Subject: storage module for our home battery cabinet

We build battery cabinets for houses with solar roofs and want our own lithium-ion storage module, 30,000 a year. An installer stands three to six of them on edge on a shelf, side by side, and connects them in series. A faulty module is swapped whole.

Each must store at least 3 kWh (nominal, new) and give 1.5 kW continuously until nearly empty. Our converter takes 35 to 52 V from each module. In a full string a module can sit 320 V from earth, with 4 kV impulses.

Each bay is 500 mm long, 500 mm high and 100 mm thick, with 20 mm of open air beyond each large face. Clamps press on an 80 mm square at each corner of both faces. Keep the module under 30 kg, with a hand hold on the cable side that bears twice its weight.

The cabinet stands indoors at -10 to 50 °C, has no fan and cuts power back above 40 °C. At full power in 40 °C air, no cell may pass 60 °C.

All connections are on one side: two M8 terminals for right-angled lugs on 16 mm² cable (10 mm over the insulation, 16 mm from bolt to cable), which may be pulled with 156 N; an M5 earth point; and two RJ45 data sockets. The module reports every series voltage and at least two temperatures. Our contactor acts on them.

If one cell shorts, its neighbours must not go on feeding it. Its gas must leave on the side away from the cables. The module must interrupt a dead short at its terminals by itself. We will certify to IEC 62619.

Apart from cells and electronics, we aim for a works cost of 150 euros. We assemble, weld and test in-house. Our suppliers cover machining, sheet metal, extrusion, castings, plastics, rubber, wire, cable and electronics.

**Design reasoning**

**How many cells, and of what sort**

The converter's window sets the series count. A lithium-ion cell runs from 3.0 to 4.2 V, so twelve in series give 36 to 50.4 V. Eleven would fall to 33 V and thirteen would rise to 54.6 V.

Twelve large cells of 75 Ah would be simple to connect, but each holds about 280 Wh, and a shorted one cannot be cut out of its stage. Small 18650 cells in steel cans hold 9.6 Wh each, and each can have its own fuse. At 2.6 Ah, 26 in parallel reach 3.00 kWh with nothing to spare. I take 29: 348 × 2.6 Ah × 3.7 V = 3.35 kWh.

At 36 V, 1.5 kW means 42 A, or 1.45 A a cell. With 45 mΩ a cell, the loss is 348 × 1.45² × 0.045 = 33 W. A dead short gives about 50.4 V / (12 × 0.045 / 29 Ω) = 2.7 kA.

**Standing the cells across the thickness**

Cells could lie flat. Seven rows of 24 in three layers would fit the bay and hold 504. But their ends would then face each other inside the pack, where a welding laser cannot reach. Set across the thickness, every 65 mm cell shows one end to each large face.

A group is three staggered columns of 10, 9 and 10 cells, and groups repeat every 56 mm. Twelve in one row would need 672 mm, so there are two rows of six. Alternate groups are inverted. Current zigzags along one row, crosses at the gas side and returns, which brings both poles to the cable side.

**One end for heat, the other for gas**

Cells vent at the plus end, so that end stays open. Heat leaves by the minus ends through copper, a soft thermal pad, polyester film and a finned aluminium plate on each face. Over the plus ends a 2.2 mm gap, roofed with mica, leads gas to a trough along the middle and out through 78 slots in the far edge.

Each pad is 44 × 150 × 3.5 mm and is squeezed by 1.0 mm. Where the plate bows between its screws, about 20% of squeeze is left, and there the pads press with 30 kPa. At that pressure six pads push a plate off with 6 × 44 × 150 × 0.03 = 1.2 kN, so nine M4 screws hold each plate. The screws draw the plate onto the flanges of brass inserts, so the clamp is metal to metal and does not relax with the nylon.

The two faces offer 2 × 0.44 × 0.45 = 0.40 m². At 5 W/m²K, 33 W warms them by about 17 K before the fins are counted. The fins stand upright, in line with the rising air.

**Carrying 42 A, and letting one cell go**

The collectors are 0.3 mm copper. The narrowest full-current sections are the end tails, 42 × 0.3 = 12.6 mm², at 3.3 A/mm². A minus end gets a 4.1 mm tab. A plus end hangs on a curled arm 0.4 mm wide and about 25 mm long, which should melt near 30 A when the neighbours feed a shorted cell.

Bonded fuse wires would do the same, but the year's 10.4 million cells would each need a wire and two bonds. The cost aim decides for arms cut in the same die as the foil.

A bought 70 A, 500 V DC sand-filled fuse that breaks 20 kA clears a short at the terminals. Thirteen taps, each with a 1 A fuse at its collector, and two thermistors feed the monitor board.

**A nylon frame between two plates**

A closed metal case would surround the terminals with earthed metal. Instead, a frame of flame-retardant glass-filled nylon carries the terminals, fuse, board and hand grip, and shows as a 52 mm band between the plates. Two cell holders of the same nylon screw onto it.

Mass settles the plates. The cells take 16.4 kg, and two plain 3.5 mm steel plates would take another 10.9 kg, leaving 2.7 kg for everything else. Aluminium slabs of that thickness weigh about 1.9 kg each.

The middle screw centres each plate in a 4.6 mm hole. The other holes are 5.8 mm, so the frame can swell.

**The cable side**

Two wells, each with its own cover, hold the terminals and the fuse. The pole ahead of the fuse stays covered while the installer fits cables. M8 nuts are heat-set in the nylon behind copper bars of 20 × 2 mm. A strap joins the two plates, and a third M5 screw takes the earth lead.

**Tools for 30,000 a year**

- **Plates (60,000):** pressure die casting. An extrusion would give the fins, but the rims and corner pads would have to be machined or added. Casting asks for draft and for pads cored from behind. Only the earth points are drilled and tapped.
- **Frame, holders, covers:** injection moulding. The frame parts at its middle plane, with one slide for the gas slots and one for the cable side.
- **Collectors and terminal bars:** progressive stamping. The fuse bar and earth strap are blanked in compound dies.
- **Pads, film, mica:** steel-rule dies.
- **Bought:** cells, insulating rings, fuses, thermistors, inserts, labels, washers and screws.

**Order of assembly**

1. Heat-set the inserts and nuts, then screw in the bars.
2. Screw on the first holder and glue in the cells, with rings on their plus ends. Glue and screw on the second holder.
3. Laser-weld the collectors, one face after the other, then the tap fuses, which come on the harnesses.
4. Glue in the thermistors, fit the board and plug in the harnesses.
5. Stick film, mica and pads in each plate, and screw it on from the middle outward.
6. Fit the earth strap, fuse, terminal bolts and covers, stick on the label, then test.

**Check against the brief**

- **Energy:** met, 3.35 kWh nominal.
- **Voltage:** met, 36 to 50.4 V.
- **1.5 kW continuous:** to be tested. The copper is sized for it. The fuse, shut in its well, should carry about 48 A in 40 °C air and 45 A at 50 °C, a thin margin over 42 A.
- **Size:** met, 440 × 450 × 88 mm.
- **Mass:** met, 26.6 kg.
- **Clamping squares:** met. The corner pads are flat over about 92 × 97 mm, apart from the rounded corner, a recessed screw and, at the gas side, a small edge nick. The fins stop 1 mm below them.
- **Cells below 60 °C:** to be tested. The estimate leaves only a few kelvin, and six cells of each group have their tabs beyond the pad and cool along the foil. It also counts the cells' own heat alone: the curled arms add 348 × 1.45² × 0.0036 = 2.6 W, and the losses in foil and main fuse must still be worked out and added.
- **Air from -10 to 50 °C:** open. Ordinary lithium-ion cells must not be charged below 0 °C or above about 45 °C. The cabinet must stop charging at the cell maker's limits, which has yet to be agreed with its builders.
- **Insulation:** missed at the worst place. Reinforced insulation at 4 kV asks for 5.5 mm in air. At the posts, bare copper keeps 5.7 mm from the plate when centred, but 0.4 mm of swelling in the frame leaves 5.3 mm, and play at the screws and pegs can take more. Before release, the film's holes must close in on the inserts' flanges and the play at screws and pegs must shrink, except in the direction in which the frame swells, until 5.5 mm is left at the worst; less risks a shock. The film must then be stuck on more exactly, or it gets under a flange. The model still has the wider film holes and the full play at screws and pegs.
- **Cable pull:** to be tested. Prying could raise 156 N to about 430 N at the nut, or 1.2 MPa on the 11.5 mm of its 10 mm bore that grips.
- **Hand hold, 520 N:** to be tested. There is only one, so the other hand must support the module. 26.6 kg can fall that way, so a label of 44 × 20 mm, recessed beside the hold, asks for two people and a grip under the lower edge.
- **Connections:** met, all on the cable side: two M8 terminals, an M5 earth point and two RJ45 sockets. The cover's notches, 11 mm wide and 16 mm from the bolts, pass the 10 mm cables.
- **Reporting:** to be tested. Twelve voltages and two temperatures are wired to the board, but its data link must still prove its isolation at 4 kV.
- **Shorted cell, gas path, dead short, IEC 62619:** to be tested.
- **Cost:** not costed. Suppliers' prices and assembly times must be summed against the 150 euros before release. One plate casting, one holder and one terminal bar each serve twice, and the cell fuses come with the foil.

Some trade-offs remain. The plates should bow about 0.35 mm between screws, which leaves 0.65 mm of squeeze on the pads there. No fuse resets. The cells are glued and welded in, so a failed cell cannot be replaced. The board can be reached only by taking off a plate.

design.py (build123d, millimetres) builds the pieces and their assembly, and ends with product, the parts list, where each made piece names the folder of its shop programs. Its other words: joins: how the copies of a body hold; order: each copy with the way it comes from, and how far; part_of: the larger machine; yearly: how many are made in a year; spec: the ratings, loads, sizes and flows of such a product; tools: tool points with their payload; harnesses: wires and cables with their ends, holds and runs, cut to length. Part 1 of 2:

FILE: design.py
"""Lithium-ion storage module, 12S29P, 44.4 V, 3 kWh.

The pieces are drawn with the module lying flat: x from the vented edge to the
terminal edge, y from the spine, z through the thickness. STAND sets it on edge.
"""
from math import radians, tan

from build123d import *


LENGTH, HEIGHT, THICK, CORNER_R = 440, 450, 88, 11
BAND = 52  # black wall between the plates
SCREW_Y = 214
PAD_SCREWS = [(x, s * SCREW_Y) for x in (11.5, 220, 417) for s in (1, -1)]
BOSS_SCREWS = [(35, 0), (216, 0), (371, 0)]
POSTS = BOSS_SCREWS + PAD_SCREWS

# Cells: 18650, in two rows of six groups, each of 10 + 9 + 10
CELL_D, CELL_L, CELL_EDGE, CAP_GROOVE = 18.4, 65, 0.7, (14, 8, 0.6)
CELL_PITCH, COLUMN_PITCH, GROUP_PITCH = 20.2, 17.5, 56
GROUP_X, GROUP_Y = [52 + k * GROUP_PITCH for k in range(6)], 116
GROUP = [(column * COLUMN_PITCH, (k - (count - 1) / 2) * CELL_PITCH)
         for column, count in ((-1, 10), (0, 9), (1, 10)) for k in range(count)]
# The groups that show their plus and their minus ends to a face; the same on both faces
PLUS_GROUPS, MINUS_GROUPS = ([(x, s * (-1) ** k * GROUP_Y) for k, x in enumerate(GROUP_X)] for s in (1, -1))
RING_D, RING_HOLE, RING_T = 17, 11, 0.25

# Layers from the middle plane outward. Pads lie on the minus ends only: over the plus ends the gap is a gas duct, roofed with mica
CELL_ROOM, POCKET_DEPTH, LIP_T, HOLDER_T = 65.7, 16, 1.1, 2
FOIL_T, GAP_PAD_T, GAP_PAD_SQUEEZE, FILM_T = 0.3, 3.5, 1, 0.25  # the pad is drawn unsqueezed
GAP_PAD_SIZE, SHIELD_SIZE, SHIELD_T = (44, 150), (56, 206), 0.3
FILM_FROM, FILM_SIZE, FILM_HOLE_D, FILM_CORNER = 7, (420, 443), 11, (18, 38)
HOLDER_Z = CELL_ROOM / 2 - POCKET_DEPTH
FOIL_Z = CELL_ROOM / 2 + LIP_T
PLATE_Z = FOIL_Z + FOIL_T + GAP_PAD_T - GAP_PAD_SQUEEZE + FILM_T

# Cooling plate
PLATE_T, PLATE_TOP, EDGE_CHAMFER = 3.5, THICK / 2 - PLATE_Z, 3.5
RIM_T, RIM_DEPTH, RIM_DRAFT, CORE_DRAFT = 1.8, PLATE_Z - BAND / 2, 2, 3
FINS, FIN_PITCH, FIN_H, FIN_ROOT, FIN_TIP, FIN_R = 63, 6.9, 2.5, 3.6, 2.6, 0.8
CORNER_PAD, CORNER_PAD_R, EDGE_PAD, EDGE_PAD_X, PAD_R, PAD_DRAFT = (97, 102), 7, (90, 26), 251, 3, 8
BOSS_D, BOSS_H, BOSS_RECESS_D, COUNTERBORE_D = 20, 2.8, 14, 10
CENTRE_HOLE_D, SCREW_HOLE_D, HOLE_DRAFT = 4.6, 5.8, 6  # the middle screw centres the plate, the others let the frame swell
NICK_X, NICK_D, NICK_DEPTH = 26, 7, 2
PAD_CORE, PAD_LAND, PAD_RIB_T, PAD_RIB_PITCH, SEAT_LAND, EARTH_LAND = 3, 5, 3, 12, 19, 36
EARTH_Y, EARTH_Z, EARTH_W, EARTH_DEPTH = 196, 31.5, 14, 6
EARTH_THREAD, EARTH_GRIP, EARTH_BOSS_D, NOTCH_R = 5, 8, 10, 1.5
EARTH_BOSS_X = LENGTH - EARTH_DEPTH - EARTH_GRIP + EARTH_BOSS_D / 2

# Frame
VENTS, VENT_PITCH, VENT_Z, VENT_SIZE = 39, 10.2, 15, (3.5, 6)
CHANNEL_SIZE, CHANNEL_DEPTH = (396, 9), 0.6
WALL, RIB_T, ARM_T, DRAFT, SEAM = 4, 2.4, 2, 0.6, 0.2
TONGUE_H, TONGUE_PLAY = 3, 0.8
POST_D, POST_CORE_D, POST_WEB = 10.8, 4.6, 3
# Flanged heat-set inserts. Their knurls, 0.7 larger than the bores, are melted into the nylon and left undrawn
INSERT_BORE, INSERT_L, INSERT_FLANGE, INSERT_ROOM = 5.6, 8, (8, 0.8), 1.5
NUT_BORE, NUT_L, NUT_FLANGE, NUT_BOSS_D = 10, 13, (14, 1.5), 18
BULKHEAD_X, WIRE_GAP = 363, 34
HOLDER_SCREWS = [(GROUP_X[k], y) for k in (0, 2, 5) for y in (SCREW_Y, 0, -SCREW_Y)]
HOLDER_BOSS_D, HOLDER_PILOT, SMALL_BOSS_D, SMALL_PILOT = 9.5, 3.6, 7, 2.5
SMALL_PILOT_DEPTH = 12
WELL_DEPTH, WELL_SIZE, WELL_R, WELL_DRAFT = 26, (96, 32), 2, 1
WELLS_Y = TERMINAL_WELL_Y, FUSE_WELL_Y = 15, -115  # the unfused pole stays covered while cables are fitted
WELL_X = LENGTH - WELL_DEPTH
GRIP_Y, GRIP_SIZE, GRIP_BAR, GRIP_ROOM, GRIP_GAP = 131, (82, 22), 12, 24, 0.8
LABEL_AT, LABEL_SIZE, LABEL_T, LABEL_RECESS = (160, -13), (44, 20), 0.2, (45, 21, 0.5)  # beside the hand grip

# Cell holder: "cell holder 18650", bore 0.2 over the cell for the adhesive
POCKET_D, POCKET_WALL, POCKET_DRAFT, WINDOW_D, MOUTH_D, MOUTH_DEPTH = 18.6, 1.6, 0.5, 13, 19.7, 1
SMALL_CORE_D, LARGE_CORE_D = 4, 10.5  # across the corners
FLANGE_FROM, FLANGE_TO, FLANGE_W, POST_HOLE_D, HOLDER_HOLE_D = 19, 361, 441, 11.6, 5.2
PEG_D, PEG_TIP_D, PEG_H, PILOT_D = 3, 2.2, 2, 4
PLUS_PEGS, MINUS_PEGS = ([(s * 2 * COLUMN_PITCH / 3, s * row * CELL_PITCH) for s in (1, -1)] for row in (3, 4))  # a reversed collector does not fit
FENCE, FENCE_SLOT, FENCES, FENCE_PITCH = (24, 2), (26, 4), 4, 48  # ribs that keep neighbouring collectors apart
PROBE_D, PROBE_L, PROBE_SLOT = 3, 10, (3.4, 4)
PROBE_Y = GROUP_Y - 4 * CELL_PITCH - (CELL_D + PROBE_D) / 2
PROBES = [(GROUP_X[2], PROBE_Y), (GROUP_X[3], -PROBE_Y)]  # one in the middle of each row

# Collectors
FOIL_SIZE, FOIL_R, FOIL_NOTCH_R = (51, 197), 2, 10.5
TAB_L, TAB_W, TAB_ANGLE, TAB_STEP = 8, 4.1, 45, FOIL_Z - CELL_L / 2  # tabs and arms are drawn with sharp bends
PLUS_WINDOW_D, DISC_D, DISC_X = 11.5, 3, 1
FUSIBLE_W, FUSIBLE_R, FUSIBLE_ARC, FUSIBLE_KNEE, FUSIBLE_ANGLE = 0.4, 4.6, 240, -3.6, 30  # 25 long: carries 1.5 A, melts at about 30 A
SENSE_W, SENSE_REACH, SENSE_DROP, SENSE_R = 6, 5, 6, 0.5
SENSE_FUSE_D, SENSE_FUSE_L, SENSE_LEAD_D, SENSE_LEAD_L, SENSE_FUSE_Z = 2.8, 7, 0.6, 8, FOIL_Z - SENSE_DROP / 2
TAIL_W, TAIL_TO, NECK_W = 42, 390, 64  # tails and neck have 12.6 mm2 or more
# For each collector: the middles of its plus and minus groups, and the root and heading of its sense tag
LINK = {"plus": [(GROUP_PITCH / 2, 0)], "minus": [(-GROUP_PITCH / 2, 0)]}
RIGHT_LINK = {**LINK, "sense": ((-GROUP_PITCH / 2, -FOIL_SIZE[1] / 2), 180)}
LEFT_LINK = {**LINK, "sense": ((-GROUP_PITCH / 2, FOIL_SIZE[1] / 2), 0)}
BRIDGE = {"plus": [(0, GROUP_Y)], "minus": [(0, -GROUP_Y)], "sense": ((FOIL_SIZE[0] / 2, -SENSE_LEAD_L), -90)}
MINUS_END = {"plus": [], "minus": [(0, 0)], "sense": ((0, -FOIL_SIZE[1] / 2), 180)}
PLUS_END = {"plus": [(0, 0)], "minus": [], "sense": ((-COLUMN_PITCH, FOIL_SIZE[1] / 2), 0)}

# Bars, fuse and covers: "lug M8" terminals, "strip fuse 61"
BAR_W, BAR_T, BAR_R, BAR_FROM, BOLT_HOLE_D, SMALL_HOLE_D = 20, 2, 2, 372, 8.4, 3.4
EAR_Y, EAR_EDGE, BAR_PLAY = 16, 5.5, 0.4
SADDLE_X, SADDLE_W, SADDLE_PLAY = 404, 28, 0.15
FUSE_PITCH, FUSE_D, FUSE_BODY, FUSE_TAG_W, FUSE_TAG_T = 61, 20, 36, 20, 1.5
MINUS_Y, PLUS_Y, LINK_PITCH = 40, -8, 71
FUSE_OUT_Y = PLUS_Y - LINK_PITCH
FUSE_IN_Y = FUSE_OUT_Y - FUSE_PITCH
BOLTS = {MINUS_Y: 0, PLUS_Y: 0, FUSE_OUT_Y: FUSE_TAG_T, FUSE_IN_Y: FUSE_TAG_T}  # place: what lies on the bar
BAR_SCREWS_Y = [y - EAR_Y for y in (MINUS_Y, FUSE_IN_Y, PLUS_Y)]
WASHER_D, WASHER_T = 18, 2  # the conical washer is drawn pressed flat
COVER_SIZE, COVER_T, COVER_PLAY, COVER_SCREW_PITCH = (126, 40), 2, 0.5, 112
CUP_D, CUP_DEPTH, CUP_WALL, COVER_HOLE_D, CABLE_NOTCH_W, LUG_REACH = 7, 2.6, 1.7, 3.6, 11, 16
CABLES_Y = [y + LUG_REACH for y in (MINUS_Y, PLUS_Y)]  # right-angled lugs bring the 16 mm2 cables straight out
CUP_H, CUP_SEAT_D = CUP_DEPTH + COVER_T, CUP_D + 2 * (CUP_WALL + COVER_PLAY)
COVER_X = LENGTH - COVER_T
COVER_SCREWS_Y = [y + s * COVER_SCREW_PITCH / 2 for y in WELLS_Y for s in (1, -1)]
STRAP_W, STRAP_T, STRAP_HOLE_D = 10, 1, 5.8
LOCK_WASHER, LOCK_WASHER_T, LOCK_WASHER_SPLIT = (9.2, 5.6), 1.2, 0.3  # DIN 127 B, drawn pressed flat
EARTH_SCREWS = [(-EARTH_Y, -EARTH_Z, STRAP_T), (-EARTH_Y, EARTH_Z, STRAP_T), (EARTH_Y, EARTH_Z, 0)]  # the last takes the cabinet's 6 mm2 lead

# Monitor board with two RJ45 sockets
BOARD_AT, BOARD_SIZE, BOARD_T, BOARD_CUT = (365.5, 80, 5), (70, 126), 1.6, (7, 23)
BOARD_HOLES, BOARD_HOLE_D = [(6, 5), (6, 121), (63, 5), (63, 97)], 3.4
JACKS_Y, JACK_Z, JACK_WINDOW = (22, 42), 13, (17, 17)
FINGER_RECESS, FINGER_DEPTH, FINGER_Z = (42, 32), 2, 6.5
JACK_PEG_X, JACK_PEG_PITCH, JACK_PEG_D = 62.35, 11.43, 3.2
SENSE_SOCKETS = {"J1": (6, 24), "J2": (6, 50)}

UP = (Align.CENTER, Align.CENTER, Align.MIN)
DOWN = (Align.CENTER, Align.CENTER, Align.MAX)
FLIP = Rot(180, 0, 0)
EDGE = Location(Plane((LENGTH, 0, 0), x_dir=(0, 1, 0), z_dir=(-1, 0, 0)))  # terminal edge, looking in
FLOOR = Location(Plane.YZ.offset(WELL_X))  # floor of the terminal well, looking out
STAND = Pos(0, 0, HEIGHT / 2) * Location(Plane.YZ)


def outline(inset=0.0, notched=True):
    """The module's plan, with the recesses for the earth screws."""
    with BuildSketch() as plan:
        with Locations((LENGTH / 2, 0)):
            RectangleRounded(LENGTH - 2 * inset, HEIGHT - 2 * inset, CORNER_R - inset)
        if notched:
            with Locations((LENGTH, EARTH_Y), (LENGTH, -EARTH_Y)):
                Rectangle(2 * (EARTH_DEPTH + inset), EARTH_W + 2 * inset, mode=Mode.SUBTRACT)
            fillet([v for v in plan.vertices() if abs(abs(v.Y) - EARTH_Y) < EARTH_W], NOTCH_R)
    return plan.sketch


def pad_areas():
    """Left end, right end and height of the flat pads along one edge."""
    return [(0, *CORNER_PAD), (LENGTH - CORNER_PAD[0], LENGTH - EARTH_DEPTH - RIM_T, CORNER_PAD[1]),
            (EDGE_PAD_X - EDGE_PAD[0] / 2, EDGE_PAD_X + EDGE_PAD[0] / 2, EDGE_PAD[1])]


def plate_casting():
    rim_plane, face = Plane.XY.offset(-RIM_DEPTH), Plane.XY.offset(PLATE_T)
    pad_h = PLATE_TOP - PLATE_T
    lands = [(x, SEAT_LAND) for x, _ in PAD_SCREWS] + [(EARTH_BOSS_X, EARTH_LAND)]
    with BuildPart() as envelope:
        with BuildSketch(rim_plane):
            add(outline(notched=False))
        extrude(amount=RIM_DEPTH + PLATE_TOP, taper=RIM_DRAFT)
        chamfer(envelope.edges().group_by(Axis.Z)[-1], EDGE_CHAMFER)
    with BuildPart() as plate:
        # Finned slab
        with BuildSketch(Plane.XZ) as section:
            with Locations((LENGTH / 2, PLATE_T + FIN_H)):
                Rectangle(2 * LENGTH, THICK, align=(Align.CENTER, Align.MAX))
                floor, mouth = (FIN_PITCH - FIN_ROOT) / 2, (FIN_PITCH - FIN_TIP) / 2
                with GridLocations(FIN_PITCH, 0, FINS - 1, 1):
                    Polygon((-floor, -FIN_H), (floor, -FIN_H), (mouth, 0), (-mouth, 0), align=None, mode=Mode.SUBTRACT)
            fillet(section.vertices().filter_by_position(Axis.X, 0, LENGTH), FIN_R)
        extrude(amount=HEIGHT, both=True)
        # Flat pads and screw bosses
        with BuildSketch(face):
            with Locations((LENGTH / 2, 0)), GridLocations(LENGTH, HEIGHT, 2, 2):
                RectangleRounded(2 * CORNER_PAD[0], 2 * CORNER_PAD[1], CORNER_PAD_R)
            with Locations((EDGE_PAD_X, 0)), GridLocations(0, HEIGHT, 1, 2):
                RectangleRounded(EDGE_PAD[0], 2 * EDGE_PAD[1], PAD_R)
        extrude(amount=pad_h, taper=PAD_DRAFT)
        with BuildSketch(face), Locations(BOSS_SCREWS):
            Circle(BOSS_D / 2)
        extrude(amount=BOSS_H, taper=PAD_DRAFT)
        add(envelope.part, mode=Mode.INTERSECT)
        # Hollow inside the rim
        with BuildSketch(rim_plane):
            add(outline(RIM_T))
        hollow = extrude(amount=RIM_DEPTH, taper=CORE_DRAFT, mode=Mode.PRIVATE)
        add(hollow.fillet(FIN_R, hollow.edges().group_by(Axis.Z)[-1]), mode=Mode.SUBTRACT)
        # The pads are cored from behind, with ribs that carry the heat across
        with BuildSketch():
            for left, right, high in pad_areas():
                count = round((right - left - 2 * PAD_LAND) / PAD_RIB_PITCH)
                for k in range(count):
                    x = (left + right) / 2 + (k - (count - 1) / 2) * PAD_RIB_PITCH
                    land = max([size for at, size in lands if abs(x - at) < PAD_RIB_PITCH], default=PAD_LAND)
                    if high - land > 2 * PAD_LAND:
                        with Locations((x, 0)), GridLocations(0, HEIGHT - high - land + PAD_LAND, 1, 2):
                            RectangleRounded(PAD_RIB_PITCH - PAD_RIB_T, high - land - PAD_LAND, PAD_R)
        cores = extrude(amount=PAD_CORE, taper=PAD_DRAFT, mode=Mode.PRIVATE)
        add([core.fillet(FIN_R, core.edges().group_by(Axis.Z)[-1]) for core in cores.solids()], mode=Mode.SUBTRACT)
        # Screw seats and cored holes
        slope = tan(radians(PAD_DRAFT))
        for places, d in ((PAD_SCREWS, COUNTERBORE_D), (BOSS_SCREWS, BOSS_RECESS_D)):
            with Locations(face), Locations(places):
                Cone(d / 2, d / 2 + pad_h * slope, pad_h, align=UP, mode=Mode.SUBTRACT)
        for places, d in ((BOSS_SCREWS[1], CENTRE_HOLE_D), (BOSS_SCREWS[::2] + PAD_SCREWS, SCREW_HOLE_D)):
            with Locations(places):
                Cone(d / 2, d / 2 + PLATE_T * tan(radians(HOLE_DRAFT)), PLATE_T, align=UP, mode=Mode.SUBTRACT)
        # Nicks in the edge of the front pads
        with Locations((NICK_X, 0, PLATE_TOP)), GridLocations(0, HEIGHT - 2 * EDGE_CHAMFER, 1, 2):
            Cone(NICK_D / 2 - NICK_DEPTH * slope, NICK_D / 2, NICK_DEPTH, align=DOWN, mode=Mode.SUBTRACT)
        # Recessed M5 earth points
        with Locations((EARTH_BOSS_X, 0)), GridLocations(0, 2 * EARTH_Y, 1, 2):
            Cone(EARTH_BOSS_D / 2, EARTH_BOSS_D / 2 + RIM_DEPTH * tan(radians(RIM_DRAFT)), RIM_DEPTH, align=DOWN)
        with BuildSketch(rim_plane), Locations((LENGTH, EARTH_Y), (LENGTH, -EARTH_Y)):
            RectangleRounded(2 * EARTH_DEPTH, EARTH_W, NOTCH_R)
        extrude(amount=RIM_DEPTH + 1, mode=Mode.SUBTRACT)
    return plate.part


def make_cooling_plate():
    with BuildPart() as plate:
        add(plate_casting())
        with Locations(Plane.YZ.offset(LENGTH - EARTH_DEPTH)), Locations([(s * EARTH_Y, EARTH_Z - PLATE_Z) for s in (1, -1)]):
            Hole(EARTH_THREAD / 2, EARTH_GRIP + 1)
    return plate.part


def well_hollow():
    """The wells for terminals and fuse, with their rebates, insert bores and pilot holes; z runs inward from the edge."""
    floor, slope = Plane.XY.offset(WELL_DEPTH), tan(radians(WELL_DRAFT))
    with BuildPart() as well:
        with BuildSketch(), Locations([(y, 0) for y in WELLS_Y]):
            RectangleRounded(*WELL_SIZE, WELL_R)
        extrude(amount=WELL_DEPTH, taper=WELL_DRAFT)
        # Barrier between the poles
        with BuildSketch(Plane.XZ), Locations((TERMINAL_WELL_Y, 0)):
            top, root = RIB_T / 2 - WELL_DEPTH * slope, RIB_T / 2
            Polygon((-top, 0), (top, 0), (root, WELL_DEPTH), (-root, WELL_DEPTH), align=None)
        extrude(amount=WELL_SIZE[1], both=True, mode=Mode.SUBTRACT)
        # Seats for the covers and their screws
        with BuildSketch(), Locations([(y, 0) for y in COVER_SCREWS_Y]):
            Circle(CUP_SEAT_D / 2)
        extrude(amount=CUP_H, taper=WELL_DRAFT)
        with BuildSketch(), Locations([(y, 0) for y in WELLS_Y]):
            RectangleRounded(COVER_SIZE[0] + 2 * COVER_PLAY, COVER_SIZE[1] + 2 * COVER_PLAY, WELL_R + COVER_PLAY)
        extrude(amount=COVER_T, taper=WELL_DRAFT)
        with Locations(floor), Locations([(y, 0) for y in BOLTS]):
            Cylinder(NUT_FLANGE[0] / 2 + SEAM, NUT_FLANGE[1], align=UP)
            Cylinder(NUT_BORE / 2, NUT_L + INSERT_ROOM, align=UP)
        with Locations([(y, 0, WELL_DEPTH) for y in BAR_SCREWS_Y] + [(y, 0, CUP_H) for y in COVER_SCREWS_Y]):
            Cone(SMALL_PILOT / 2, SMALL_PILOT / 2 - SMALL_PILOT_DEPTH * tan(radians(DRAFT)), SMALL_PILOT_DEPTH, align=UP)
    return EDGE * well.part


def vent_hollow():
    """Two shallow channels with their slots, in the wall at x = 0."""
    with BuildPart() as vents:
        with BuildSketch(), GridLocations(0, 2 * VENT_Z, 1, 2):
            Rectangle(*CHANNEL_SIZE)
        extrude(amount=CHANNEL_DEPTH, taper=CORE_DRAFT)
        with BuildSketch(), GridLocations(VENT_PITCH, 2 * VENT_Z, VENTS, 2):
            Rectangle(*VENT_SIZE)
        extrude(amount=WALL, taper=WELL_DRAFT)
    return Plane.YZ * vents.part


def jack_hollow():
    """Windows for the two data sockets, in a recess that lets a finger reach the plugs' latches."""
    with BuildPart() as windows:
        with BuildSketch(), Locations([(BOARD_AT[1] + y, -JACK_Z) for y in JACKS_Y]):
            RectangleRounded(*JACK_WINDOW, 1)
        extrude(amount=WALL, taper=WELL_DRAFT)
        with BuildSketch(), Locations((BOARD_AT[1] + sum(JACKS_Y) / 2, -FINGER_Z)):
            RectangleRounded(*FINGER_RECESS, WELL_R)
        extrude(amount=FINGER_DEPTH, taper=CORE_DRAFT)
    return EDGE * windows.part


def grip_hollow():
    """The opening through which the fingers enter the hand grip, and the recess for the label beside it."""
    with BuildPart() as opening:
        with BuildSketch(), Locations((GRIP_Y, GRIP_SIZE[1] / 2)):
            RectangleRounded(*GRIP_SIZE, WELL_R)
        extrude(amount=GRIP_BAR + 0.5, taper=WELL_DRAFT)
        with BuildSketch(), Locations(LABEL_AT):
            RectangleRounded(*LABEL_RECESS[:2], WELL_R)
        extrude(amount=LABEL_RECESS[2], taper=CORE_DRAFT)
    return EDGE * opening.part


def hand_grip():
    """A walled pocket under the board, in which the fingers hook behind a channel-shaped bar."""
    deep, back, inward = PLATE_Z - GRIP_GAP, LENGTH - GRIP_BAR - GRIP_ROOM, (Align.MIN, Align.CENTER)
    with BuildPart() as grip:
        with BuildSketch() as plan, Locations((back - RIB_T, 0)):
            Rectangle(RIB_T + GRIP_ROOM + GRIP_BAR - WALL + 1, GRIP_SIZE[0] + 2 * RIB_T, align=inward)
        extrude(amount=deep, taper=DRAFT)
        extrude(plan.sketch, -RIB_T, taper=DRAFT)
        for x, z in ((back, 0), (LENGTH - GRIP_BAR + RIB_T, GRIP_SIZE[1] + RIB_T)):
            with BuildSketch(Plane.XY.offset(deep)), Locations((x, 0)):
                RectangleRounded(GRIP_ROOM, GRIP_SIZE[0] + 1, 1, align=inward)
            extrude(amount=z - deep, taper=DRAFT, mode=Mode.SUBTRACT)
    return Pos(0, GRIP_Y) * FLIP * grip.part


def bar_slots():
    """Slots through which the bars are lowered into the wells."""
    spans = [(y - EAR_Y - EAR_EDGE, y + BAR_W / 2, BAR_W / 2) for y in (MINUS_Y, FUSE_IN_Y)]
    wide = BAR_T + BAR_PLAY
    with BuildPart() as slots:
        for start, end, low in spans + [(FUSE_OUT_Y - BAR_W / 2, PLUS_Y + BAR_W / 2, -BAR_W / 2 - BAR_PLAY)]:
            with BuildSketch(Plane.XZ.offset(-end - BAR_PLAY)), Locations((WELL_X, 0)):
                Polygon((0, low), (wide, low), (wide + (BAR_W - low) * tan(radians(CORE_DRAFT)), BAR_W), (0, BAR_W), align=None)
            extrude(amount=end - start + 2 * BAR_PLAY)
    return slots.part


def make_frame():
    board_bosses = [(BOARD_AT[0] + x, BOARD_AT[1] + y) for x, y in BOARD_HOLES]
    wall_y, well_back = (HEIGHT - WALL) / 2, WELL_X - RIB_T
    fork = [(BOSS_SCREWS[0], (WALL / 2, s * 1.5 * VENT_PITCH)) for s in (1, -1)]
    ties = [((x, y), (x, wall_y * y / SCREW_Y)) for x, y in PAD_SCREWS + HOLDER_SCREWS if y]
    ribs = [(BOSS_SCREWS[0], (WELL_X, 0)), ((BULKHEAD_X, -wall_y), (BULKHEAD_X, wall_y)), *fork, *ties]
    slope = tan(radians(DRAFT))
    with BuildPart() as frame:
        # One half of the wall, with the tongue that enters the plate's rim
        shoulder, top = BAND / 2 - SEAM, BAND / 2 + TONGUE_H
        extrude(outline(), shoulder, taper=DRAFT)
        extrude(Pos(0, 0, shoulder) * outline(RIM_T + TONGUE_PLAY), top - shoulder, taper=CORE_DRAFT)
        room = extrude(outline(WALL - top * slope), top, taper=DRAFT, mode=Mode.PRIVATE)
        add(Pos(0, 0, top) * FLIP * room, mode=Mode.SUBTRACT)
        with Locations((LENGTH, 0, shoulder)), GridLocations(0, 2 * EARTH_Y, 1, 2):
            Box(2 * (EARTH_DEPTH + EARTH_GRIP), EARTH_W + 3 * WALL, WALL, align=UP, mode=Mode.SUBTRACT)
        # Spine, bulkhead and ties
        for start, end in ribs:
            with BuildSketch():
                SlotCenterPoint((Vector(start) + Vector(end)) / 2, end, RIB_T)
            extrude(amount=HOLDER_Z - SEAM, taper=DRAFT)
        # The bulkhead rises on both sides of the wires, and screens the board from the cells' gas
        with BuildSketch(), Locations((BULKHEAD_X, 0)), GridLocations(0, SCREW_Y + WIRE_GAP / 2, 1, 2):
            SlotOverall(SCREW_Y - WIRE_GAP / 2, RIB_T, rotation=90)
        extrude(amount=FOIL_Z - SEAM, taper=DRAFT)
        # Posts for the plates, bosses for the holders
        for places, d, high in ((POSTS, POST_D, PLATE_Z - INSERT_FLANGE[1]), (HOLDER_SCREWS, HOLDER_BOSS_D, HOLDER_Z)):
            with Locations(places):
                Cone(d / 2, d / 2 - high * slope, high, align=UP)
        seat = PLATE_Z - INSERT_L - INSERT_ROOM
        with Locations(POSTS), Locations((0, 0, seat)):
            Cylinder(INSERT_BORE / 2, PLATE_Z, align=UP, mode=Mode.SUBTRACT)
            Cone(POST_CORE_D / 2 - seat * slope, POST_CORE_D / 2, seat - POST_WEB / 2, align=DOWN, mode=Mode.SUBTRACT)
        with Locations(HOLDER_SCREWS), Locations((0, 0, POST_WEB / 2)):
            Cone(HOLDER_PILOT / 2 - HOLDER_Z * slope, HOLDER_PILOT / 2, HOLDER_Z, align=UP, mode=Mode.SUBTRACT)
        # Outside of the wells
        with BuildSketch(), Locations([(well_back, y) for y in WELLS_Y]):
            Rectangle(LENGTH - WALL / 2 - well_back, WELL_SIZE[0] + 2 * RIB_T, align=(Align.MIN, Align.CENTER))
        extrude(amount=WELL_SIZE[1] / 2 + RIB_T, taper=DRAFT)
        # Bosses for the board, each on an arm
        with BuildSketch():
            for x, y in board_bosses:
                root = BULKHEAD_X if x < WELL_X else LENGTH - WALL / 2
                SlotCenterPoint(((x + root) / 2, y), (x, y), ARM_T)
                with Locations((x, y)):
                    Circle(SMALL_BOSS_D / 2)
        extrude(amount=BOARD_AT[2], taper=WELL_DRAFT)
        with Locations(board_bosses):
            Cylinder(SMALL_PILOT / 2, BOARD_AT[2], align=UP, mode=Mode.SUBTRACT)
        mirror(about=Plane.XY)
        # Bosses behind the terminal nuts and the screws
        for x, places, d, deep in ((WELL_X, BOLTS, NUT_BOSS_D - 2 * RIB_T, NUT_L + INSERT_ROOM),
                                   (WELL_X, BAR_SCREWS_Y, SMALL_PILOT, SMALL_PILOT_DEPTH), (COVER_X, COVER_SCREWS_Y, CUP_SEAT_D, CUP_DEPTH),
                                   (COVER_X, COVER_SCREWS_Y, SMALL_PILOT, CUP_DEPTH + SMALL_PILOT_DEPTH)):
            with Locations(Plane.YZ.offset(x)), Locations([(y, 0) for y in places]):
                Cylinder(d / 2 + RIB_T, deep + RIB_T, align=DOWN)
        # Saddles that keep the bars from turning with their bolts
        saddles = [(SADDLE_X, y) for y in (MINUS_Y, FUSE_IN_Y)]
        with BuildSketch() as webs, Locations(saddles):
            Rectangle(RIB_T, SADDLE_W)
        extrude(amount=FOIL_Z - SEAM, taper=DRAFT)
        extrude(webs.sketch, -WALL, taper=DRAFT)
        with Locations(saddles), Locations((0, 0, FOIL_Z - BAR_T)):
            Box(RIB_T, BAR_W + 2 * SADDLE_PLAY, BAR_T, align=UP, mode=Mode.SUBTRACT)
        add(hand_grip())
        add([well_hollow(), vent_hollow(), jack_hollow(), grip_hollow(), bar_slots()], mode=Mode.SUBTRACT)
    return frame.part


def cell_places(centres):
    return [(cx + x, cy + y) for cx, cy in centres for x, y in GROUP]


def peg_places(plus, minus):
    return [(cx + x, cy + y) for centres, pegs in ((plus, PLUS_PEGS), (minus, MINUS_PEGS)) for cx, cy in centres for x, y in pegs]


def field_plan(wall):
    """The scalloped outline round one row of groups."""
    with BuildSketch() as tubes, Locations(cell_places([(x, GROUP_Y) for x in GROUP_X])):
        Circle(POCKET_D / 2 + wall)
    with BuildSketch() as field:
        add(Face(tubes.face().outer_wire()))
        fillet(field.vertices(), HOLDER_T)
    return field.sketch


def pocket():
    """The room for one cell end: lead-in, drafted bore, and the window in the lip."""
    throat, top = POCKET_D / 2 + (POCKET_DEPTH - MOUTH_DEPTH) * tan(radians(POCKET_DRAFT)), POCKET_DEPTH + LIP_T
    with BuildPart() as room:
        with BuildSketch(Plane.XZ):
            Polygon((0, 0), (MOUTH_D / 2, 0), (throat, MOUTH_DEPTH), (POCKET_D / 2, POCKET_DEPTH), (WINDOW_D / 2, POCKET_DEPTH),
                    (WINDOW_D / 2, top), (0, top), align=None)
        revolve()
    return room.part


def core_pin(d, sides):
    with BuildPart() as pin:
        with BuildSketch():
            RegularPolygon(d / 2, sides)
        extrude(amount=POCKET_DEPTH, taper=POCKET_DRAFT)
    return pin.part


def make_cell_holder():
    """Two fields of pockets on a flange; the trough between them takes the sense wires, and leads gas to the vented edge."""
    face, groups = Plane.XY.offset(POCKET_DEPTH + LIP_T), PLUS_GROUPS + MINUS_GROUPS
    rows, borders = [y for x, y in GROUP if x == 0], [(x + GROUP_PITCH / 2, y) for x, y in groups if x < GROUP_X[-1]]
    small_cores = [Rot(0, 0, turn) * Pos(COLUMN_PITCH * (2 - k % 2) / 3, k * CELL_PITCH / 2) * Rot(0, 0, 180 * k)
                   for turn in (0, 180) for k in range(1 - len(rows), len(rows))]
    patterns = ((pocket(), groups, GROUP), (core_pin(SMALL_CORE_D, 3), groups, small_cores), (core_pin(LARGE_CORE_D, 4), borders, [(0, y) for y in rows]))
    with BuildPart() as holder:
        extrude(Pos(0, 0, HOLDER_T) * field_plan(POCKET_WALL), POCKET_DEPTH + LIP_T - HOLDER_T, taper=DRAFT)
        mirror(about=Plane.XZ)
        with BuildSketch(), Locations(((FLANGE_FROM + FLANGE_TO) / 2, 0)):
            RectangleRounded(FLANGE_TO - FLANGE_FROM, FLANGE_W, HOLDER_T)
        extrude(amount=HOLDER_T)
        # Ways through the flange for posts and screws, and seats for the thermistors
        with BuildSketch():
            for x, y in PAD_SCREWS:
                SlotCenterPoint((x, y * HEIGHT / 2 / SCREW_Y), (x, y), POST_HOLE_D)
            for places, d in ((BOSS_SCREWS, POST_HOLE_D), (HOLDER_SCREWS, HOLDER_HOLE_D)):
                with Locations(places):
                    Circle(d / 2)
            with Locations(PROBES):
                Rectangle(*PROBE_SLOT)
        extrude(amount=POCKET_DEPTH + LIP_T, mode=Mode.SUBTRACT)
        # Fences and pegs for the collectors
        with BuildSketch(face), Locations(borders), GridLocations(0, FENCE_PITCH, 1, FENCES):
            SlotOverall(*FENCE, rotation=90)
        extrude(amount=PEG_H, taper=CORE_DRAFT)
        with Locations(face), Locations(peg_places(PLUS_GROUPS, MINUS_GROUPS)):
            Cone(PEG_D / 2, PEG_TIP_D / 2, PEG_H, align=UP)
        # Pockets, and cores between them
        add([Pos(centre) * place * room for room, centres, places in patterns for centre in centres for place in Locations(places)], mode=Mode.SUBTRACT)
    return holder.part


def bent_strip(width, reach, drop, t, r):
    """A strip that runs along y on z = 0 and turns down; reach and drop are outside sizes."""
    with BuildPart() as strip:
        with BuildSketch(Plane.YZ) as section:
            Polygon((0, 0), (reach - t, 0), (reach - t, t - drop), (reach, t - drop), (reach, t), (0, t), align=None)
            fillet(section.vertices().sort_by_distance((reach, t))[0], r + t)
            fillet(section.vertices().sort_by_distance((reach - t, 0))[0], r)
        extrude(amount=width / 2, both=True)
    return strip.part


def foil_plan(places, whole=None):
    """The foil over groups that lie side by side, notched for posts and thermistors at each group's ends but the one that stays whole."""
    with BuildSketch() as plan:
        RectangleRounded(FOIL_SIZE[0] + max(places) - min(places), FOIL_SIZE[1], FOIL_R)
        with Locations([(x, s * (SCREW_Y - GROUP_Y)) for x in places for s in (1, -1) if (x, s) != whole]):
            Circle(FOIL_NOTCH_R, mode=Mode.SUBTRACT)
    return plan.sketch


def plus_window():
    """The opening over a cell's vent, round which the fusible arm curls."""
    curl = CenterArc((0, 0), FUSIBLE_R, 180 - FUSIBLE_ARC, FUSIBLE_ARC)
    with BuildSketch() as window:
        Circle(PLUS_WINDOW_D / 2)
        SlotArc(curl, FUSIBLE_W, mode=Mode.SUBTRACT)
        with PolarLocations(FUSIBLE_R, 1, 180 - FUSIBLE_ARC):
            Rectangle(FUSIBLE_R, FUSIBLE_W, align=(Align.MIN, Align.CENTER), mode=Mode.SUBTRACT)
    return window.sketch


def joggle(root, tip, angle, width):
    """A strip of the foil that slopes down from x = root to the cell's end, and lies on it as far as x = tip."""
    knee, foot = FOIL_T / 2 * tan(radians(angle / 2)), root + TAB_STEP / tan(radians(angle))
    with BuildPart() as strip:
        with BuildSketch(Plane.XZ):
            Polygon((root - 1, FOIL_T), (root - 1, 0), (root - knee, 0), (foot - knee, -TAB_STEP), (tip, -TAB_STEP),
                    (tip, FOIL_T - TAB_STEP), (foot + knee, FOIL_T - TAB_STEP), (root + knee, FOIL_T), align=None)
        extrude(amount=width / 2, both=True)
    return strip.part


def collector(plan, plus, minus, sense):
    """Foil with a weld disc on a fusible arm at each plus end, a wide tab at each minus end, and a sense tag."""
    window = plus_window()
    with BuildPart() as foil:
        with BuildSketch():
            add(plan)
            if plus:
                with Locations(cell_places(plus)):
                    add(window, mode=Mode.SUBTRACT)
            if minus:
                with Locations(cell_places(minus)):
                    Rectangle(TAB_L, TAB_W, mode=Mode.SUBTRACT)
            with Locations(peg_places(plus, minus)):
                Circle(PILOT_D / 2, mode=Mode.SUBTRACT)
        extrude(amount=FOIL_T)
        if plus:
            with Locations(cell_places(plus)):
                add(joggle(FUSIBLE_KNEE, DISC_X, FUSIBLE_ANGLE, FUSIBLE_W))
                with Locations((DISC_X, 0, -TAB_STEP)):
                    Cylinder(DISC_D / 2, FOIL_T, align=UP)
        if minus:
            with Locations(cell_places(minus)):
                add(joggle(-TAB_L / 2, TAB_L / 2 - TAB_STEP * tan(radians(TAB_ANGLE / 2)), TAB_ANGLE, TAB_W))
        with Locations(Location(*sense)):
            add(bent_strip(SENSE_W, SENSE_REACH, SENSE_DROP, FOIL_T, SENSE_R))
    return foil.part


def link_plan(tag_end):
    with BuildSketch() as plan:
        add(foil_plan([-GROUP_PITCH / 2, GROUP_PITCH / 2], (-GROUP_PITCH / 2, tag_end)))
        with GridLocations(0, FENCE_PITCH, 1, FENCES):
            SlotOverall(*FENCE_SLOT, rotation=90, mode=Mode.SUBTRACT)
    return plan.sketch


def make_right_link():
    return collector(link_plan(-1), **RIGHT_LINK)


def make_left_link():
    return collector(link_plan(1), **LEFT_LINK)


def bridge_plan():
    """The neck passes on both sides of the front post."""
    with BuildSketch() as plan:
        for s in (1, -1):
            with Locations((0, s * GROUP_Y)):
                add(foil_plan([0], (0, -s)))
        with Locations((FOIL_SIZE[0] / 2, 0)):
            RectangleRounded(NECK_W, 2 * GROUP_Y, FOIL_R, align=(Align.MAX, Align.CENTER))
        with Locations((BOSS_SCREWS[0][0] - GROUP_X[0], 0)):
            Circle(FOIL_NOTCH_R, mode=Mode.SUBTRACT)
    return plan.sketch


def make_bridge():
    return collector(bridge_plan(), **BRIDGE)


def end_plan(tail_y, whole=None):
    with BuildSketch() as plan:
        add(foil_plan([0], whole))
        with Locations((COLUMN_PITCH, tail_y)):
            RectangleRounded(TAIL_TO - GROUP_X[-1] - COLUMN_PITCH, TAIL_W, FOIL_R, align=(Align.MIN, Align.CENTER))
    return plan.sketch


def make_minus_collector():
    return collector(end_plan(MINUS_Y - GROUP_Y, (0, -1)), **MINUS_END)


def make_plus_collector():
    return collector(end_plan(FUSE_IN_Y + GROUP_Y), **PLUS_END)


def make_terminal_bar():
    with BuildPart() as bar:
        add(bent_strip(BAR_W, FOIL_Z, WELL_X + BAR_T - BAR_FROM, BAR_T, BAR_R))
        with BuildSketch(), Locations((BAR_W / 2, 0)):
            RectangleRounded(BAR_W / 2 + EAR_Y + EAR_EDGE, BAR_W, BAR_R, align=(Align.MAX, Align.CENTER))
        extrude(amount=BAR_T)
        Hole(BOLT_HOLE_D / 2)
        with Locations((-EAR_Y, 0)):
            Hole(SMALL_HOLE_D / 2)
    return bar.part


def make_fuse_bar():
    with BuildPart() as bar:
        with BuildSketch():
            RectangleRounded(LINK_PITCH + BAR_W, BAR_W, BAR_R)
        extrude(amount=BAR_T)
        with GridLocations(LINK_PITCH - 2 * EAR_Y, 0, 2, 1):  # it fits either way round
            Hole(SMALL_HOLE_D / 2)
        with GridLocations(LINK_PITCH, 0, 2, 1):
            Hole(BOLT_HOLE_D / 2)
    return bar.part


def make_earth_strap():
    with BuildPart() as strap:
        with BuildSketch():
            SlotCenterToCenter(2 * EARTH_Z, STRAP_W)
            with GridLocations(2 * EARTH_Z, 0, 2, 1):
                Circle(STRAP_HOLE_D / 2, mode=Mode.SUBTRACT)
        extrude(amount=STRAP_T)
    return strap.part


def well_cover(notches):
    slope = tan(radians(RIM_DRAFT))
    with BuildPart() as cover:
        with BuildSketch():
            RectangleRounded(*COVER_SIZE, WELL_R)
            for x in notches:
                SlotCenterPoint((x, COVER_SIZE[1] / 2), (x, 0), CABLE_NOTCH_W, mode=Mode.SUBTRACT)
        extrude(amount=COVER_T)
        with GridLocations(COVER_SCREW_PITCH, 0, 2, 1):
            Cone(CUP_D / 2 + CUP_WALL, CUP_D / 2 + CUP_WALL - CUP_H * slope, CUP_H, align=UP)
            Cone(CUP_D / 2, CUP_D / 2 - CUP_DEPTH * slope, CUP_DEPTH, align=UP, mode=Mode.SUBTRACT)
            Hole(COVER_HOLE_D / 2)
    return cover.part


def make_terminal_cover():
    return well_cover([y - TERMINAL_WELL_Y for y in CABLES_Y])


def make_fuse_cover():
    return well_cover([])


def make_gap_pad():
    with BuildPart() as pad:
        with BuildSketch():
            RectangleRounded(*GAP_PAD_SIZE, FOIL_R)
        extrude(amount=GAP_PAD_T)
    return pad.part


def make_flame_shield():
    with BuildPart() as shield:
        with BuildSketch():
            RectangleRounded(*SHIELD_SIZE, FOIL_R)
            for s in (1, -1):
                SlotCenterPoint((0, s * SHIELD_SIZE[1] / 2), (0, s * (SCREW_Y - GROUP_Y)), POST_HOLE_D, mode=Mode.SUBTRACT)
        extrude(amount=SHIELD_T)
    return shield.part


def make_insulating_film():
    with BuildPart() as film:
        with BuildSketch():
            with Locations((FILM_FROM, 0)):
                RectangleRounded(*FILM_SIZE, 1, align=(Align.MIN, Align.CENTER))
            with Locations(BOSS_SCREWS):
                Circle(FILM_HOLE_D / 2, mode=Mode.SUBTRACT)
            for x, y in PAD_SCREWS:
                SlotCenterPoint((x, y * HEIGHT / 2 / SCREW_Y), (x, y), FILM_HOLE_D, mode=Mode.SUBTRACT)
            with Locations((FILM_FROM + FILM_SIZE[0], 0)), GridLocations(0, FILM_SIZE[1], 1, 2):
                RectangleRounded(2 * FILM_CORNER[0], 2 * FILM_CORNER[1], FOIL_R, mode=Mode.SUBTRACT)
        extrude(amount=FILM_T)
    return film.part


def ring(outside, inside, thick):
    with BuildPart() as part:
        Cylinder(outside / 2, thick, align=UP)
        Hole(inside / 2)
    return part.part


def make_insulating_ring():
    return ring(RING_D, RING_HOLE, RING_T)


def make_lifting_label():
    with BuildPart() as label:
        with BuildSketch():
            RectangleRounded(*LABEL_SIZE, WELL_R)
        extrude(amount=LABEL_T)
    return label.part


def make_cell():
    """Flat-topped "cell 18650", plus end up."""
    with BuildPart() as cell:
        Cylinder(CELL_D / 2, CELL_L, align=UP)
        chamfer(cell.edges().filter_by(GeomType.CIRCLE), CELL_EDGE)  # the can's rounded edges
        with Locations((0, 0, CELL_L - CAP_GROOVE[2])):
            add(ring(*CAP_GROOVE), mode=Mode.SUBTRACT)
    return cell.part


def make_monitor_board():
    with BuildPart() as board:
        with BuildSketch() as plan:
            Rectangle(*BOARD_SIZE, align=Align.MIN)
            with Locations(BOARD_SIZE):
                Rectangle(*BOARD_CUT, align=Align.MAX, mode=Mode.SUBTRACT)
            fillet(plan.vertices(), 1)
            with Locations(BOARD_HOLES):
                Circle(BOARD_HOLE_D / 2, mode=Mode.SUBTRACT)
            with Locations([(JACK_PEG_X, y) for y in JACKS_Y]), GridLocations(0, JACK_PEG_PITCH, 1, 2):
                Circle(JACK_PEG_D / 2, mode=Mode.SUBTRACT)
        extrude(amount=BOARD_T)
    return board.part


def make_fuse():
    with BuildPart() as fuse:
        with BuildSketch():
            RectangleRounded(FUSE_PITCH + FUSE_TAG_W, FUSE_TAG_W, 2)
            with GridLocations(FUSE_PITCH, 0, 2, 1):
                SlotOverall(11, 8.7, mode=Mode.SUBTRACT)
        extrude(amount=FUSE_TAG_T)
        with Locations((0, 0, FUSE_D / 2 - 1)):
            Cylinder(FUSE_D / 2, FUSE_BODY, rotation=(0, 90, 0))
    return fuse.part


def make_sense_fuse():
    """Axial fuse about the middle of its bare lead; the other lead is spliced to the wire under a sleeve"""
    with BuildPart() as fuse:
        Cylinder(SENSE_LEAD_D / 2, SENSE_LEAD_L)
        with Locations((0, 0, SENSE_LEAD_L / 2)):
            Cylinder(SENSE_FUSE_D / 2, SENSE_FUSE_L, align=UP)
    return fuse.part


def make_thermistor():
    with BuildPart() as probe:
        Cylinder(PROBE_D / 2, PROBE_L, align=UP)
    return probe.part


def make_pan_screw(d, length, head_d, head_h, point=0.0):
    with BuildPart() as screw:
        Cylinder(head_d / 2, head_h, align=UP)
        fillet(screw.edges().sort_by(Axis.Z)[-1], 0.55 * head_h)
        Cylinder(d / 2, length - point, align=DOWN)
        if point:
            with Locations((0, 0, -length)):
                Cone(d / 10, d / 2, point, align=UP)
        with Locations((0, 0, head_h)), PolarLocations(0, 2, angular_range=180):
            Box(0.55 * head_d, d / 4, 0.6 * head_h, align=DOWN, mode=Mode.SUBTRACT)
    return screw.part


def make_lock_washer():
    with BuildPart() as washer:
        add(ring(*LOCK_WASHER, LOCK_WASHER_T))
        with Locations((LOCK_WASHER[0] / 2, 0, LOCK_WASHER_T / 2)):
            Box(LOCK_WASHER[0] / 2, LOCK_WASHER_SPLIT, 4 * LOCK_WASHER_T, rotation=(30, 0, 0), mode=Mode.SUBTRACT)
    return washer.part


def make_insert(thread, bore, length, flange):
    with BuildPart() as insert:
        Cylinder(flange[0] / 2, flange[1], align=DOWN)
        Cylinder(bore / 2, length, align=DOWN)
        Hole(thread / 2)
    return insert.part


def make_bolt():
    with BuildPart() as bolt:
        with BuildSketch():
            RegularPolygon(13 / 2, 6, major_radius=False)
        extrude(amount=5.3)
        Cylinder(4, 16, align=DOWN)
    return bolt.part


# The series: six groups along the upper row, six back along the lower; even groups have plus on the left face
RIGHT, LEFT = STAND, STAND * FLIP
SERIES = [(x, GROUP_Y) for x in GROUP_X[::-1]] + [(x, -GROUP_Y) for x in GROUP_X]
CELLS = [STAND * Pos(x, y) * Rot(0 if k % 2 else 180, 0, 0) for k, centre in enumerate(SERIES) for x, y in cell_places([centre])]
RIGHT_TAPS, LEFT_TAPS = (2, 4, 8, 10), (1, 3, 5, 7, 9, 11)


def link_place(tap):
    """The link that joins a group to the one before it."""
    (x0, y), (x1, _) = SERIES[tap - 1], SERIES[tap]
    return STAND * Pos((x0 + x1) / 2, y) * Rot(180 * (tap % 2), 0, 180 * (y < 0)) * Pos(0, 0, FOIL_Z)


def sense_place(tap):
    """A tap's fuse, with its lead across the collector's tag and its body toward the wire."""
    (x, y), z = SERIES[min(tap, len(SERIES) - 1)], (-1) ** tap * SENSE_FUSE_Z
    reach = SENSE_REACH + SENSE_LEAD_D / 2
    if tap == len(GROUP_X):
        return STAND * Pos(x + reach, 0, z) * Pos(BRIDGE["sense"][0]) * Rot(-90, 0, 0)
    if tap == len(SERIES):
        x += PLUS_END["sense"][0][0]
    return STAND * Pos(x, y - y / GROUP_Y * (FOIL_SIZE[1] / 2 + reach), z) * Rot(0, -90, 0)

if __name__ == "__main__":
    plate, holder, cell, paper = make_cooling_plate(), make_cell_holder(), make_cell(), make_insulating_ring()
    right_link, left_link, bar = make_right_link(), make_left_link(), make_terminal_bar()
    pad, shield, film, probe, sense_fuse = make_gap_pad(), make_flame_shield(), make_insulating_film(), make_thermistor(), make_sense_fuse()
    m4, m5, lock = make_pan_screw(4, 10, 8, 3.1), make_pan_screw(5, 10, 9.5, 3.7), make_lock_washer()
    insert, nut = make_insert(4, INSERT_BORE, INSERT_L, INSERT_FLANGE), make_insert(8, NUT_BORE, NUT_L, NUT_FLANGE)
    large = make_pan_screw(4.2, 16, 8, 3.5, 3.4)
    small, short = (make_pan_screw(2.9, length, 5.5, 2.4, 2.3) for length in (13, 9.5))
    bolt, washer = make_bolt(), ring(WASHER_D, BOLT_HOLE_D, WASHER_T)
    sides, well, edge = (LEFT, RIGHT), STAND * FLOOR, STAND * EDGE
    earth, board = STAND * Location(Plane.YZ.offset(LENGTH - EARTH_DEPTH)), STAND * Pos(BOARD_AT)
    assembly = Compound(children=[
        STAND * make_frame(),  # Frame-1
        *[side * Pos(x, y, PLATE_Z) * insert for side in sides for x, y in POSTS],  # Thread insert
        *[side * Pos(0, 0, HOLDER_Z) * holder for side in sides],  # Cell holder
        *[side * Pos(x, y, HOLDER_Z + HOLDER_T) * large for side in sides for x, y in HOLDER_SCREWS],  # Holder screw
        *[place * Pos(0, 0, -CELL_L / 2) * cell for place in CELLS],  # Cell
        *[place * Pos(0, 0, CELL_L / 2) * paper for place in CELLS],  # Insulating ring
        *[link_place(tap) * right_link for tap in RIGHT_TAPS],  # Right link collector
        *[link_place(tap) * left_link for tap in LEFT_TAPS],  # Left link collector
        RIGHT * Pos(GROUP_X[0], 0, FOIL_Z) * make_bridge(),  # Bridge collector-1
        RIGHT * Pos(*SERIES[0], FOIL_Z) * make_minus_collector(),  # Minus collector-1
        RIGHT * Pos(*SERIES[-1], FOIL_Z) * make_plus_collector(),  # Plus collector-1
        *[well * Pos(y, 0) * bar for y in (MINUS_Y, FUSE_IN_Y)],  # Terminal bar
        well * Pos(PLUS_Y - LINK_PITCH / 2, 0) * make_fuse_bar(),  # Fuse bar-1
        well * Pos(FUSE_OUT_Y - FUSE_PITCH / 2, 0, BAR_T) * make_fuse(),  # Fuse-1
        *[well * Pos(y, 0) * nut for y in BOLTS],  # Terminal nut
        *[well * Pos(y, 0, BAR_T + tag) * washer for y, tag in BOLTS.items()],  # Conical washer
        *[well * Pos(y, 0, BAR_T + tag + WASHER_T) * bolt for y, tag in BOLTS.items()],  # Terminal bolt
        *[well * Pos(y, 0, BAR_T) * small for y in BAR_SCREWS_Y],  # Bar screw
        edge * Pos(TERMINAL_WELL_Y, 0) * make_terminal_cover(),  # Terminal cover-1
        edge * Pos(FUSE_WELL_Y, 0) * make_fuse_cover(),  # Fuse cover-1
        *[edge * Pos(y, 0, CUP_DEPTH) * FLIP * small for y in COVER_SCREWS_Y],  # Cover screw
        edge * Pos(*LABEL_AT, LABEL_RECESS[2] - LABEL_T) * make_lifting_label(),  # Lifting label-1
        board * make_monitor_board(),  # Monitor board-1
        *[board * Pos(x, y, BOARD_T) * short for x, y in BOARD_HOLES],  # Board screw
        *[LEFT * Pos(x, y, HOLDER_Z + MOUTH_DEPTH) * probe for x, y in PROBES],  # Thermistor
        *[sense_place(tap) * sense_fuse for tap in range(len(SERIES) + 1)],  # Sense fuse
        *[side * Pos(x, y, FOIL_Z + FOIL_T - GAP_PAD_SQUEEZE / 2) * pad for side in sides for x, y in MINUS_GROUPS],  # Thermal pad
        *[side * Pos(x, y, PLATE_Z - FILM_T - SHIELD_T) * shield for side in sides for x, y in PLUS_GROUPS],  # Flame shield
        *[side * Pos(0, 0, PLATE_Z - FILM_T) * film for side in sides],  # Insulating film
        *[side * Pos(0, 0, PLATE_Z) * plate for side in sides],  # Cooling plate
        *[side * Pos(x, y, PLATE_Z + PLATE_T) * m4 for side in sides for x, y in POSTS],  # Plate screw
        earth * Pos(-EARTH_Y, 0) * Rot(0, 0, 90) * make_earth_strap(),  # Earth strap-1
        *[earth * Pos(at) * lock for at in EARTH_SCREWS],  # Lock washer
        *[earth * Pos(at) * Pos(0, 0, LOCK_WASHER_T) * m5 for at in EARTH_SCREWS],  # Earth screw
    ])


def copies(name, last, first=1):
    return [f"{name}-{n}" for n in range(first, last + 1)]


def in_groups(name, groups):
    return [copy for k in groups if 0 <= k < len(SERIES) for copy in copies(name, (k + 1) * len(GROUP), k * len(GROUP) + 1)]


def put(names, way, travel=100):
    return {"put": names, "from": way, "travel": travel}


TAPS = {0: "Minus collector-1", 6: "Bridge collector-1", 12: "Plus collector-1",
        **dict(zip(RIGHT_TAPS, copies("Right link collector", 4))), **dict(zip(LEFT_TAPS, copies("Left link collector", 6)))}
FROM_LEFT, FROM_RIGHT, FROM_BACK = [-1, 0, 0], [1, 0, 0], [0, 1, 0]
TAPE_X, TRUNK_Y, TRUNK_Z = [x + 18 for x in GROUP_X], 8.5, HOLDER_Z + HOLDER_T + 2.4


def spot(x, y, z):
    return [round(v, 2) for v in (STAND * Pos(x, y, z)).position]


def sense_harness(name, side, holder, socket, taps, probes, way_in, lengths):
    """Wires from the sense fuses and thermistors of one face to a socket of the board, in a braid that is taped along trough and bulkhead."""
    ends, wires, branches = {"plug": {"board": "Monitor board-1", "ref": socket}}, [], {}

    def trunk(x):
        return spot(x, TRUNK_Y, side * TRUNK_Z)

    for n, (x, y) in enumerate(probes, 1):
        top = HOLDER_Z + MOUTH_DEPTH + PROBE_L
        ends[f"ntc{n}"] = {"on": f"Thermistor-{n}", "by": "lead", "at": spot(x, -y, -top), "out": FROM_LEFT, "pitch": 1.2}
        wires += [[f"TEMP{n}", f"ntc{n}.1", f"plug.{2 * n - 1}", "AWG26 white"], ["GND", f"ntc{n}.2", f"plug.{2 * n}", "AWG26 black"]]
        branches[f"ntc{n}"] = x, [spot(x, -0.8 * y, -top - 4), spot(x, -y / 2, -top)]
    for tap in taps:
        fuse = Plane(sense_place(tap)).offset(SENSE_LEAD_L / 2 + SENSE_FUSE_L)
        at, out, loop = ([round(v, 2) for v in point] for point in (fuse.origin, fuse.z_dir, fuse.offset(5).origin))
        ends[f"tap{tap}"] = {"on": f"Sense fuse-{tap + 1}", "by": "lead", "at": at, "out": out}
        wires.append([f"TAP{tap}" if tap else "GND", f"tap{tap}.1", f"plug.{len(wires) + 1}", f"AWG26 {'red' if tap else 'black'}", 0.1])
        branches[f"tap{tap}"] = at[1], [loop, spot(loop[1], TRUNK_Y, side * (TRUNK_Z + 3))]
    joins = {key: min(at for at in TAPE_X if at > x) for key, (x, _) in branches.items()}
    tapes = [x for x in TAPE_X[::-1] if x in joins.values()]
    *arch, tape, turn = (spot(*point) for point in way_in)
    holds = {f"t{x}": {"by": "tape", "on": holder, "at": trunk(x), "along": FROM_BACK} for x in tapes}
    holds["bulkhead"] = {"by": "tape", "on": "Frame-1", "at": tape, "along": [0, 0, 1]}
    stem = ["bulkhead", lengths["bulkhead"], turn, trunk(tapes[0] + 10), f"t{tapes[0]}"]
    for near, far in zip(tapes, tapes[1:]):
        stem += [near - far + 1, trunk(near - 10), trunk(far + 10), f"t{far}"]
    runs = [["plug", lengths["plug"], *arch, "bulkhead"], {"via": stem, "cover": "braid"}]
    runs += [[key, lengths[key], *way, trunk(joins[key] - 8), f"t{joins[key]}"] for key, (_, way) in branches.items()]
    return {"name": name, "after": "Board screw-4", "ends": ends, "holds": holds, "runs": runs, "wires": wires}


def heat_set(thread, pitch, bore, length, flange, grams):
    return {"bought": f"flanged heat-set insert M{thread} x {length}, knurled {bore + 0.7:g} for a bore of {bore}, flange {flange[0]}", "material": "brass",
            "finish": "brass", "grams": grams, "threads": [{"male": False, "d": thread, "pitch": pitch, "from": [0, 0, 0], "to": [0, 0, -length]}]}


FOIL = {"material": "copper ETP", "finish": "copper"}
TINNED = {"material": "copper ETP", "finish": "tin"}  # half-hard strip

product = {
    "name": "Lithium-ion battery storage module",
    "yearly": 30000,
    "pieces": {
        "Frame": {"folder": "frame", "material": "PA6-GF30 V0", "finish": "black plastic"},
        "Cooling plate": {"folder": "cooling_plate", "material": "aluminium A380", "finish": "aluminium"},
        "Cell holder": {"folder": "cell_holder", "material": "PA6-GF30 V0", "finish": "black plastic"},
        "Terminal cover": {"folder": "terminal_cover", "material": "PA6-GF30 V0", "finish": "black plastic"},
        "Fuse cover": {"folder": "fuse_cover", "material": "PA6-GF30 V0", "finish": "black plastic"},
        "Right link collector": {"folder": "right_link", **FOIL},
        "Left link collector": {"folder": "left_link", **FOIL},
        "Bridge collector": {"folder": "bridge", **FOIL},
        "Minus collector": {"folder": "minus_collector", **FOIL},
        "Plus collector": {"folder": "plus_collector", **FOIL},
        "Terminal bar": {"folder": "terminal_bar", **TINNED},
        "Fuse bar": {"folder": "fuse_bar", **TINNED},
        "Earth strap": {"folder": "earth_strap", **TINNED},
        "Thermal pad": {"folder": "gap_pad", "material": "rubber PU", "finish": "grey rubber"},  # ceramic-filled urethane gel, 30 kPa at 20%
        "Insulating film": {"folder": "insulating_film", "material": "polyester film", "finish": "white plastic"},
        "Flame shield": {"folder": "flame_shield", "material": "mica sheet", "finish": "#b8ad94 plastic"},
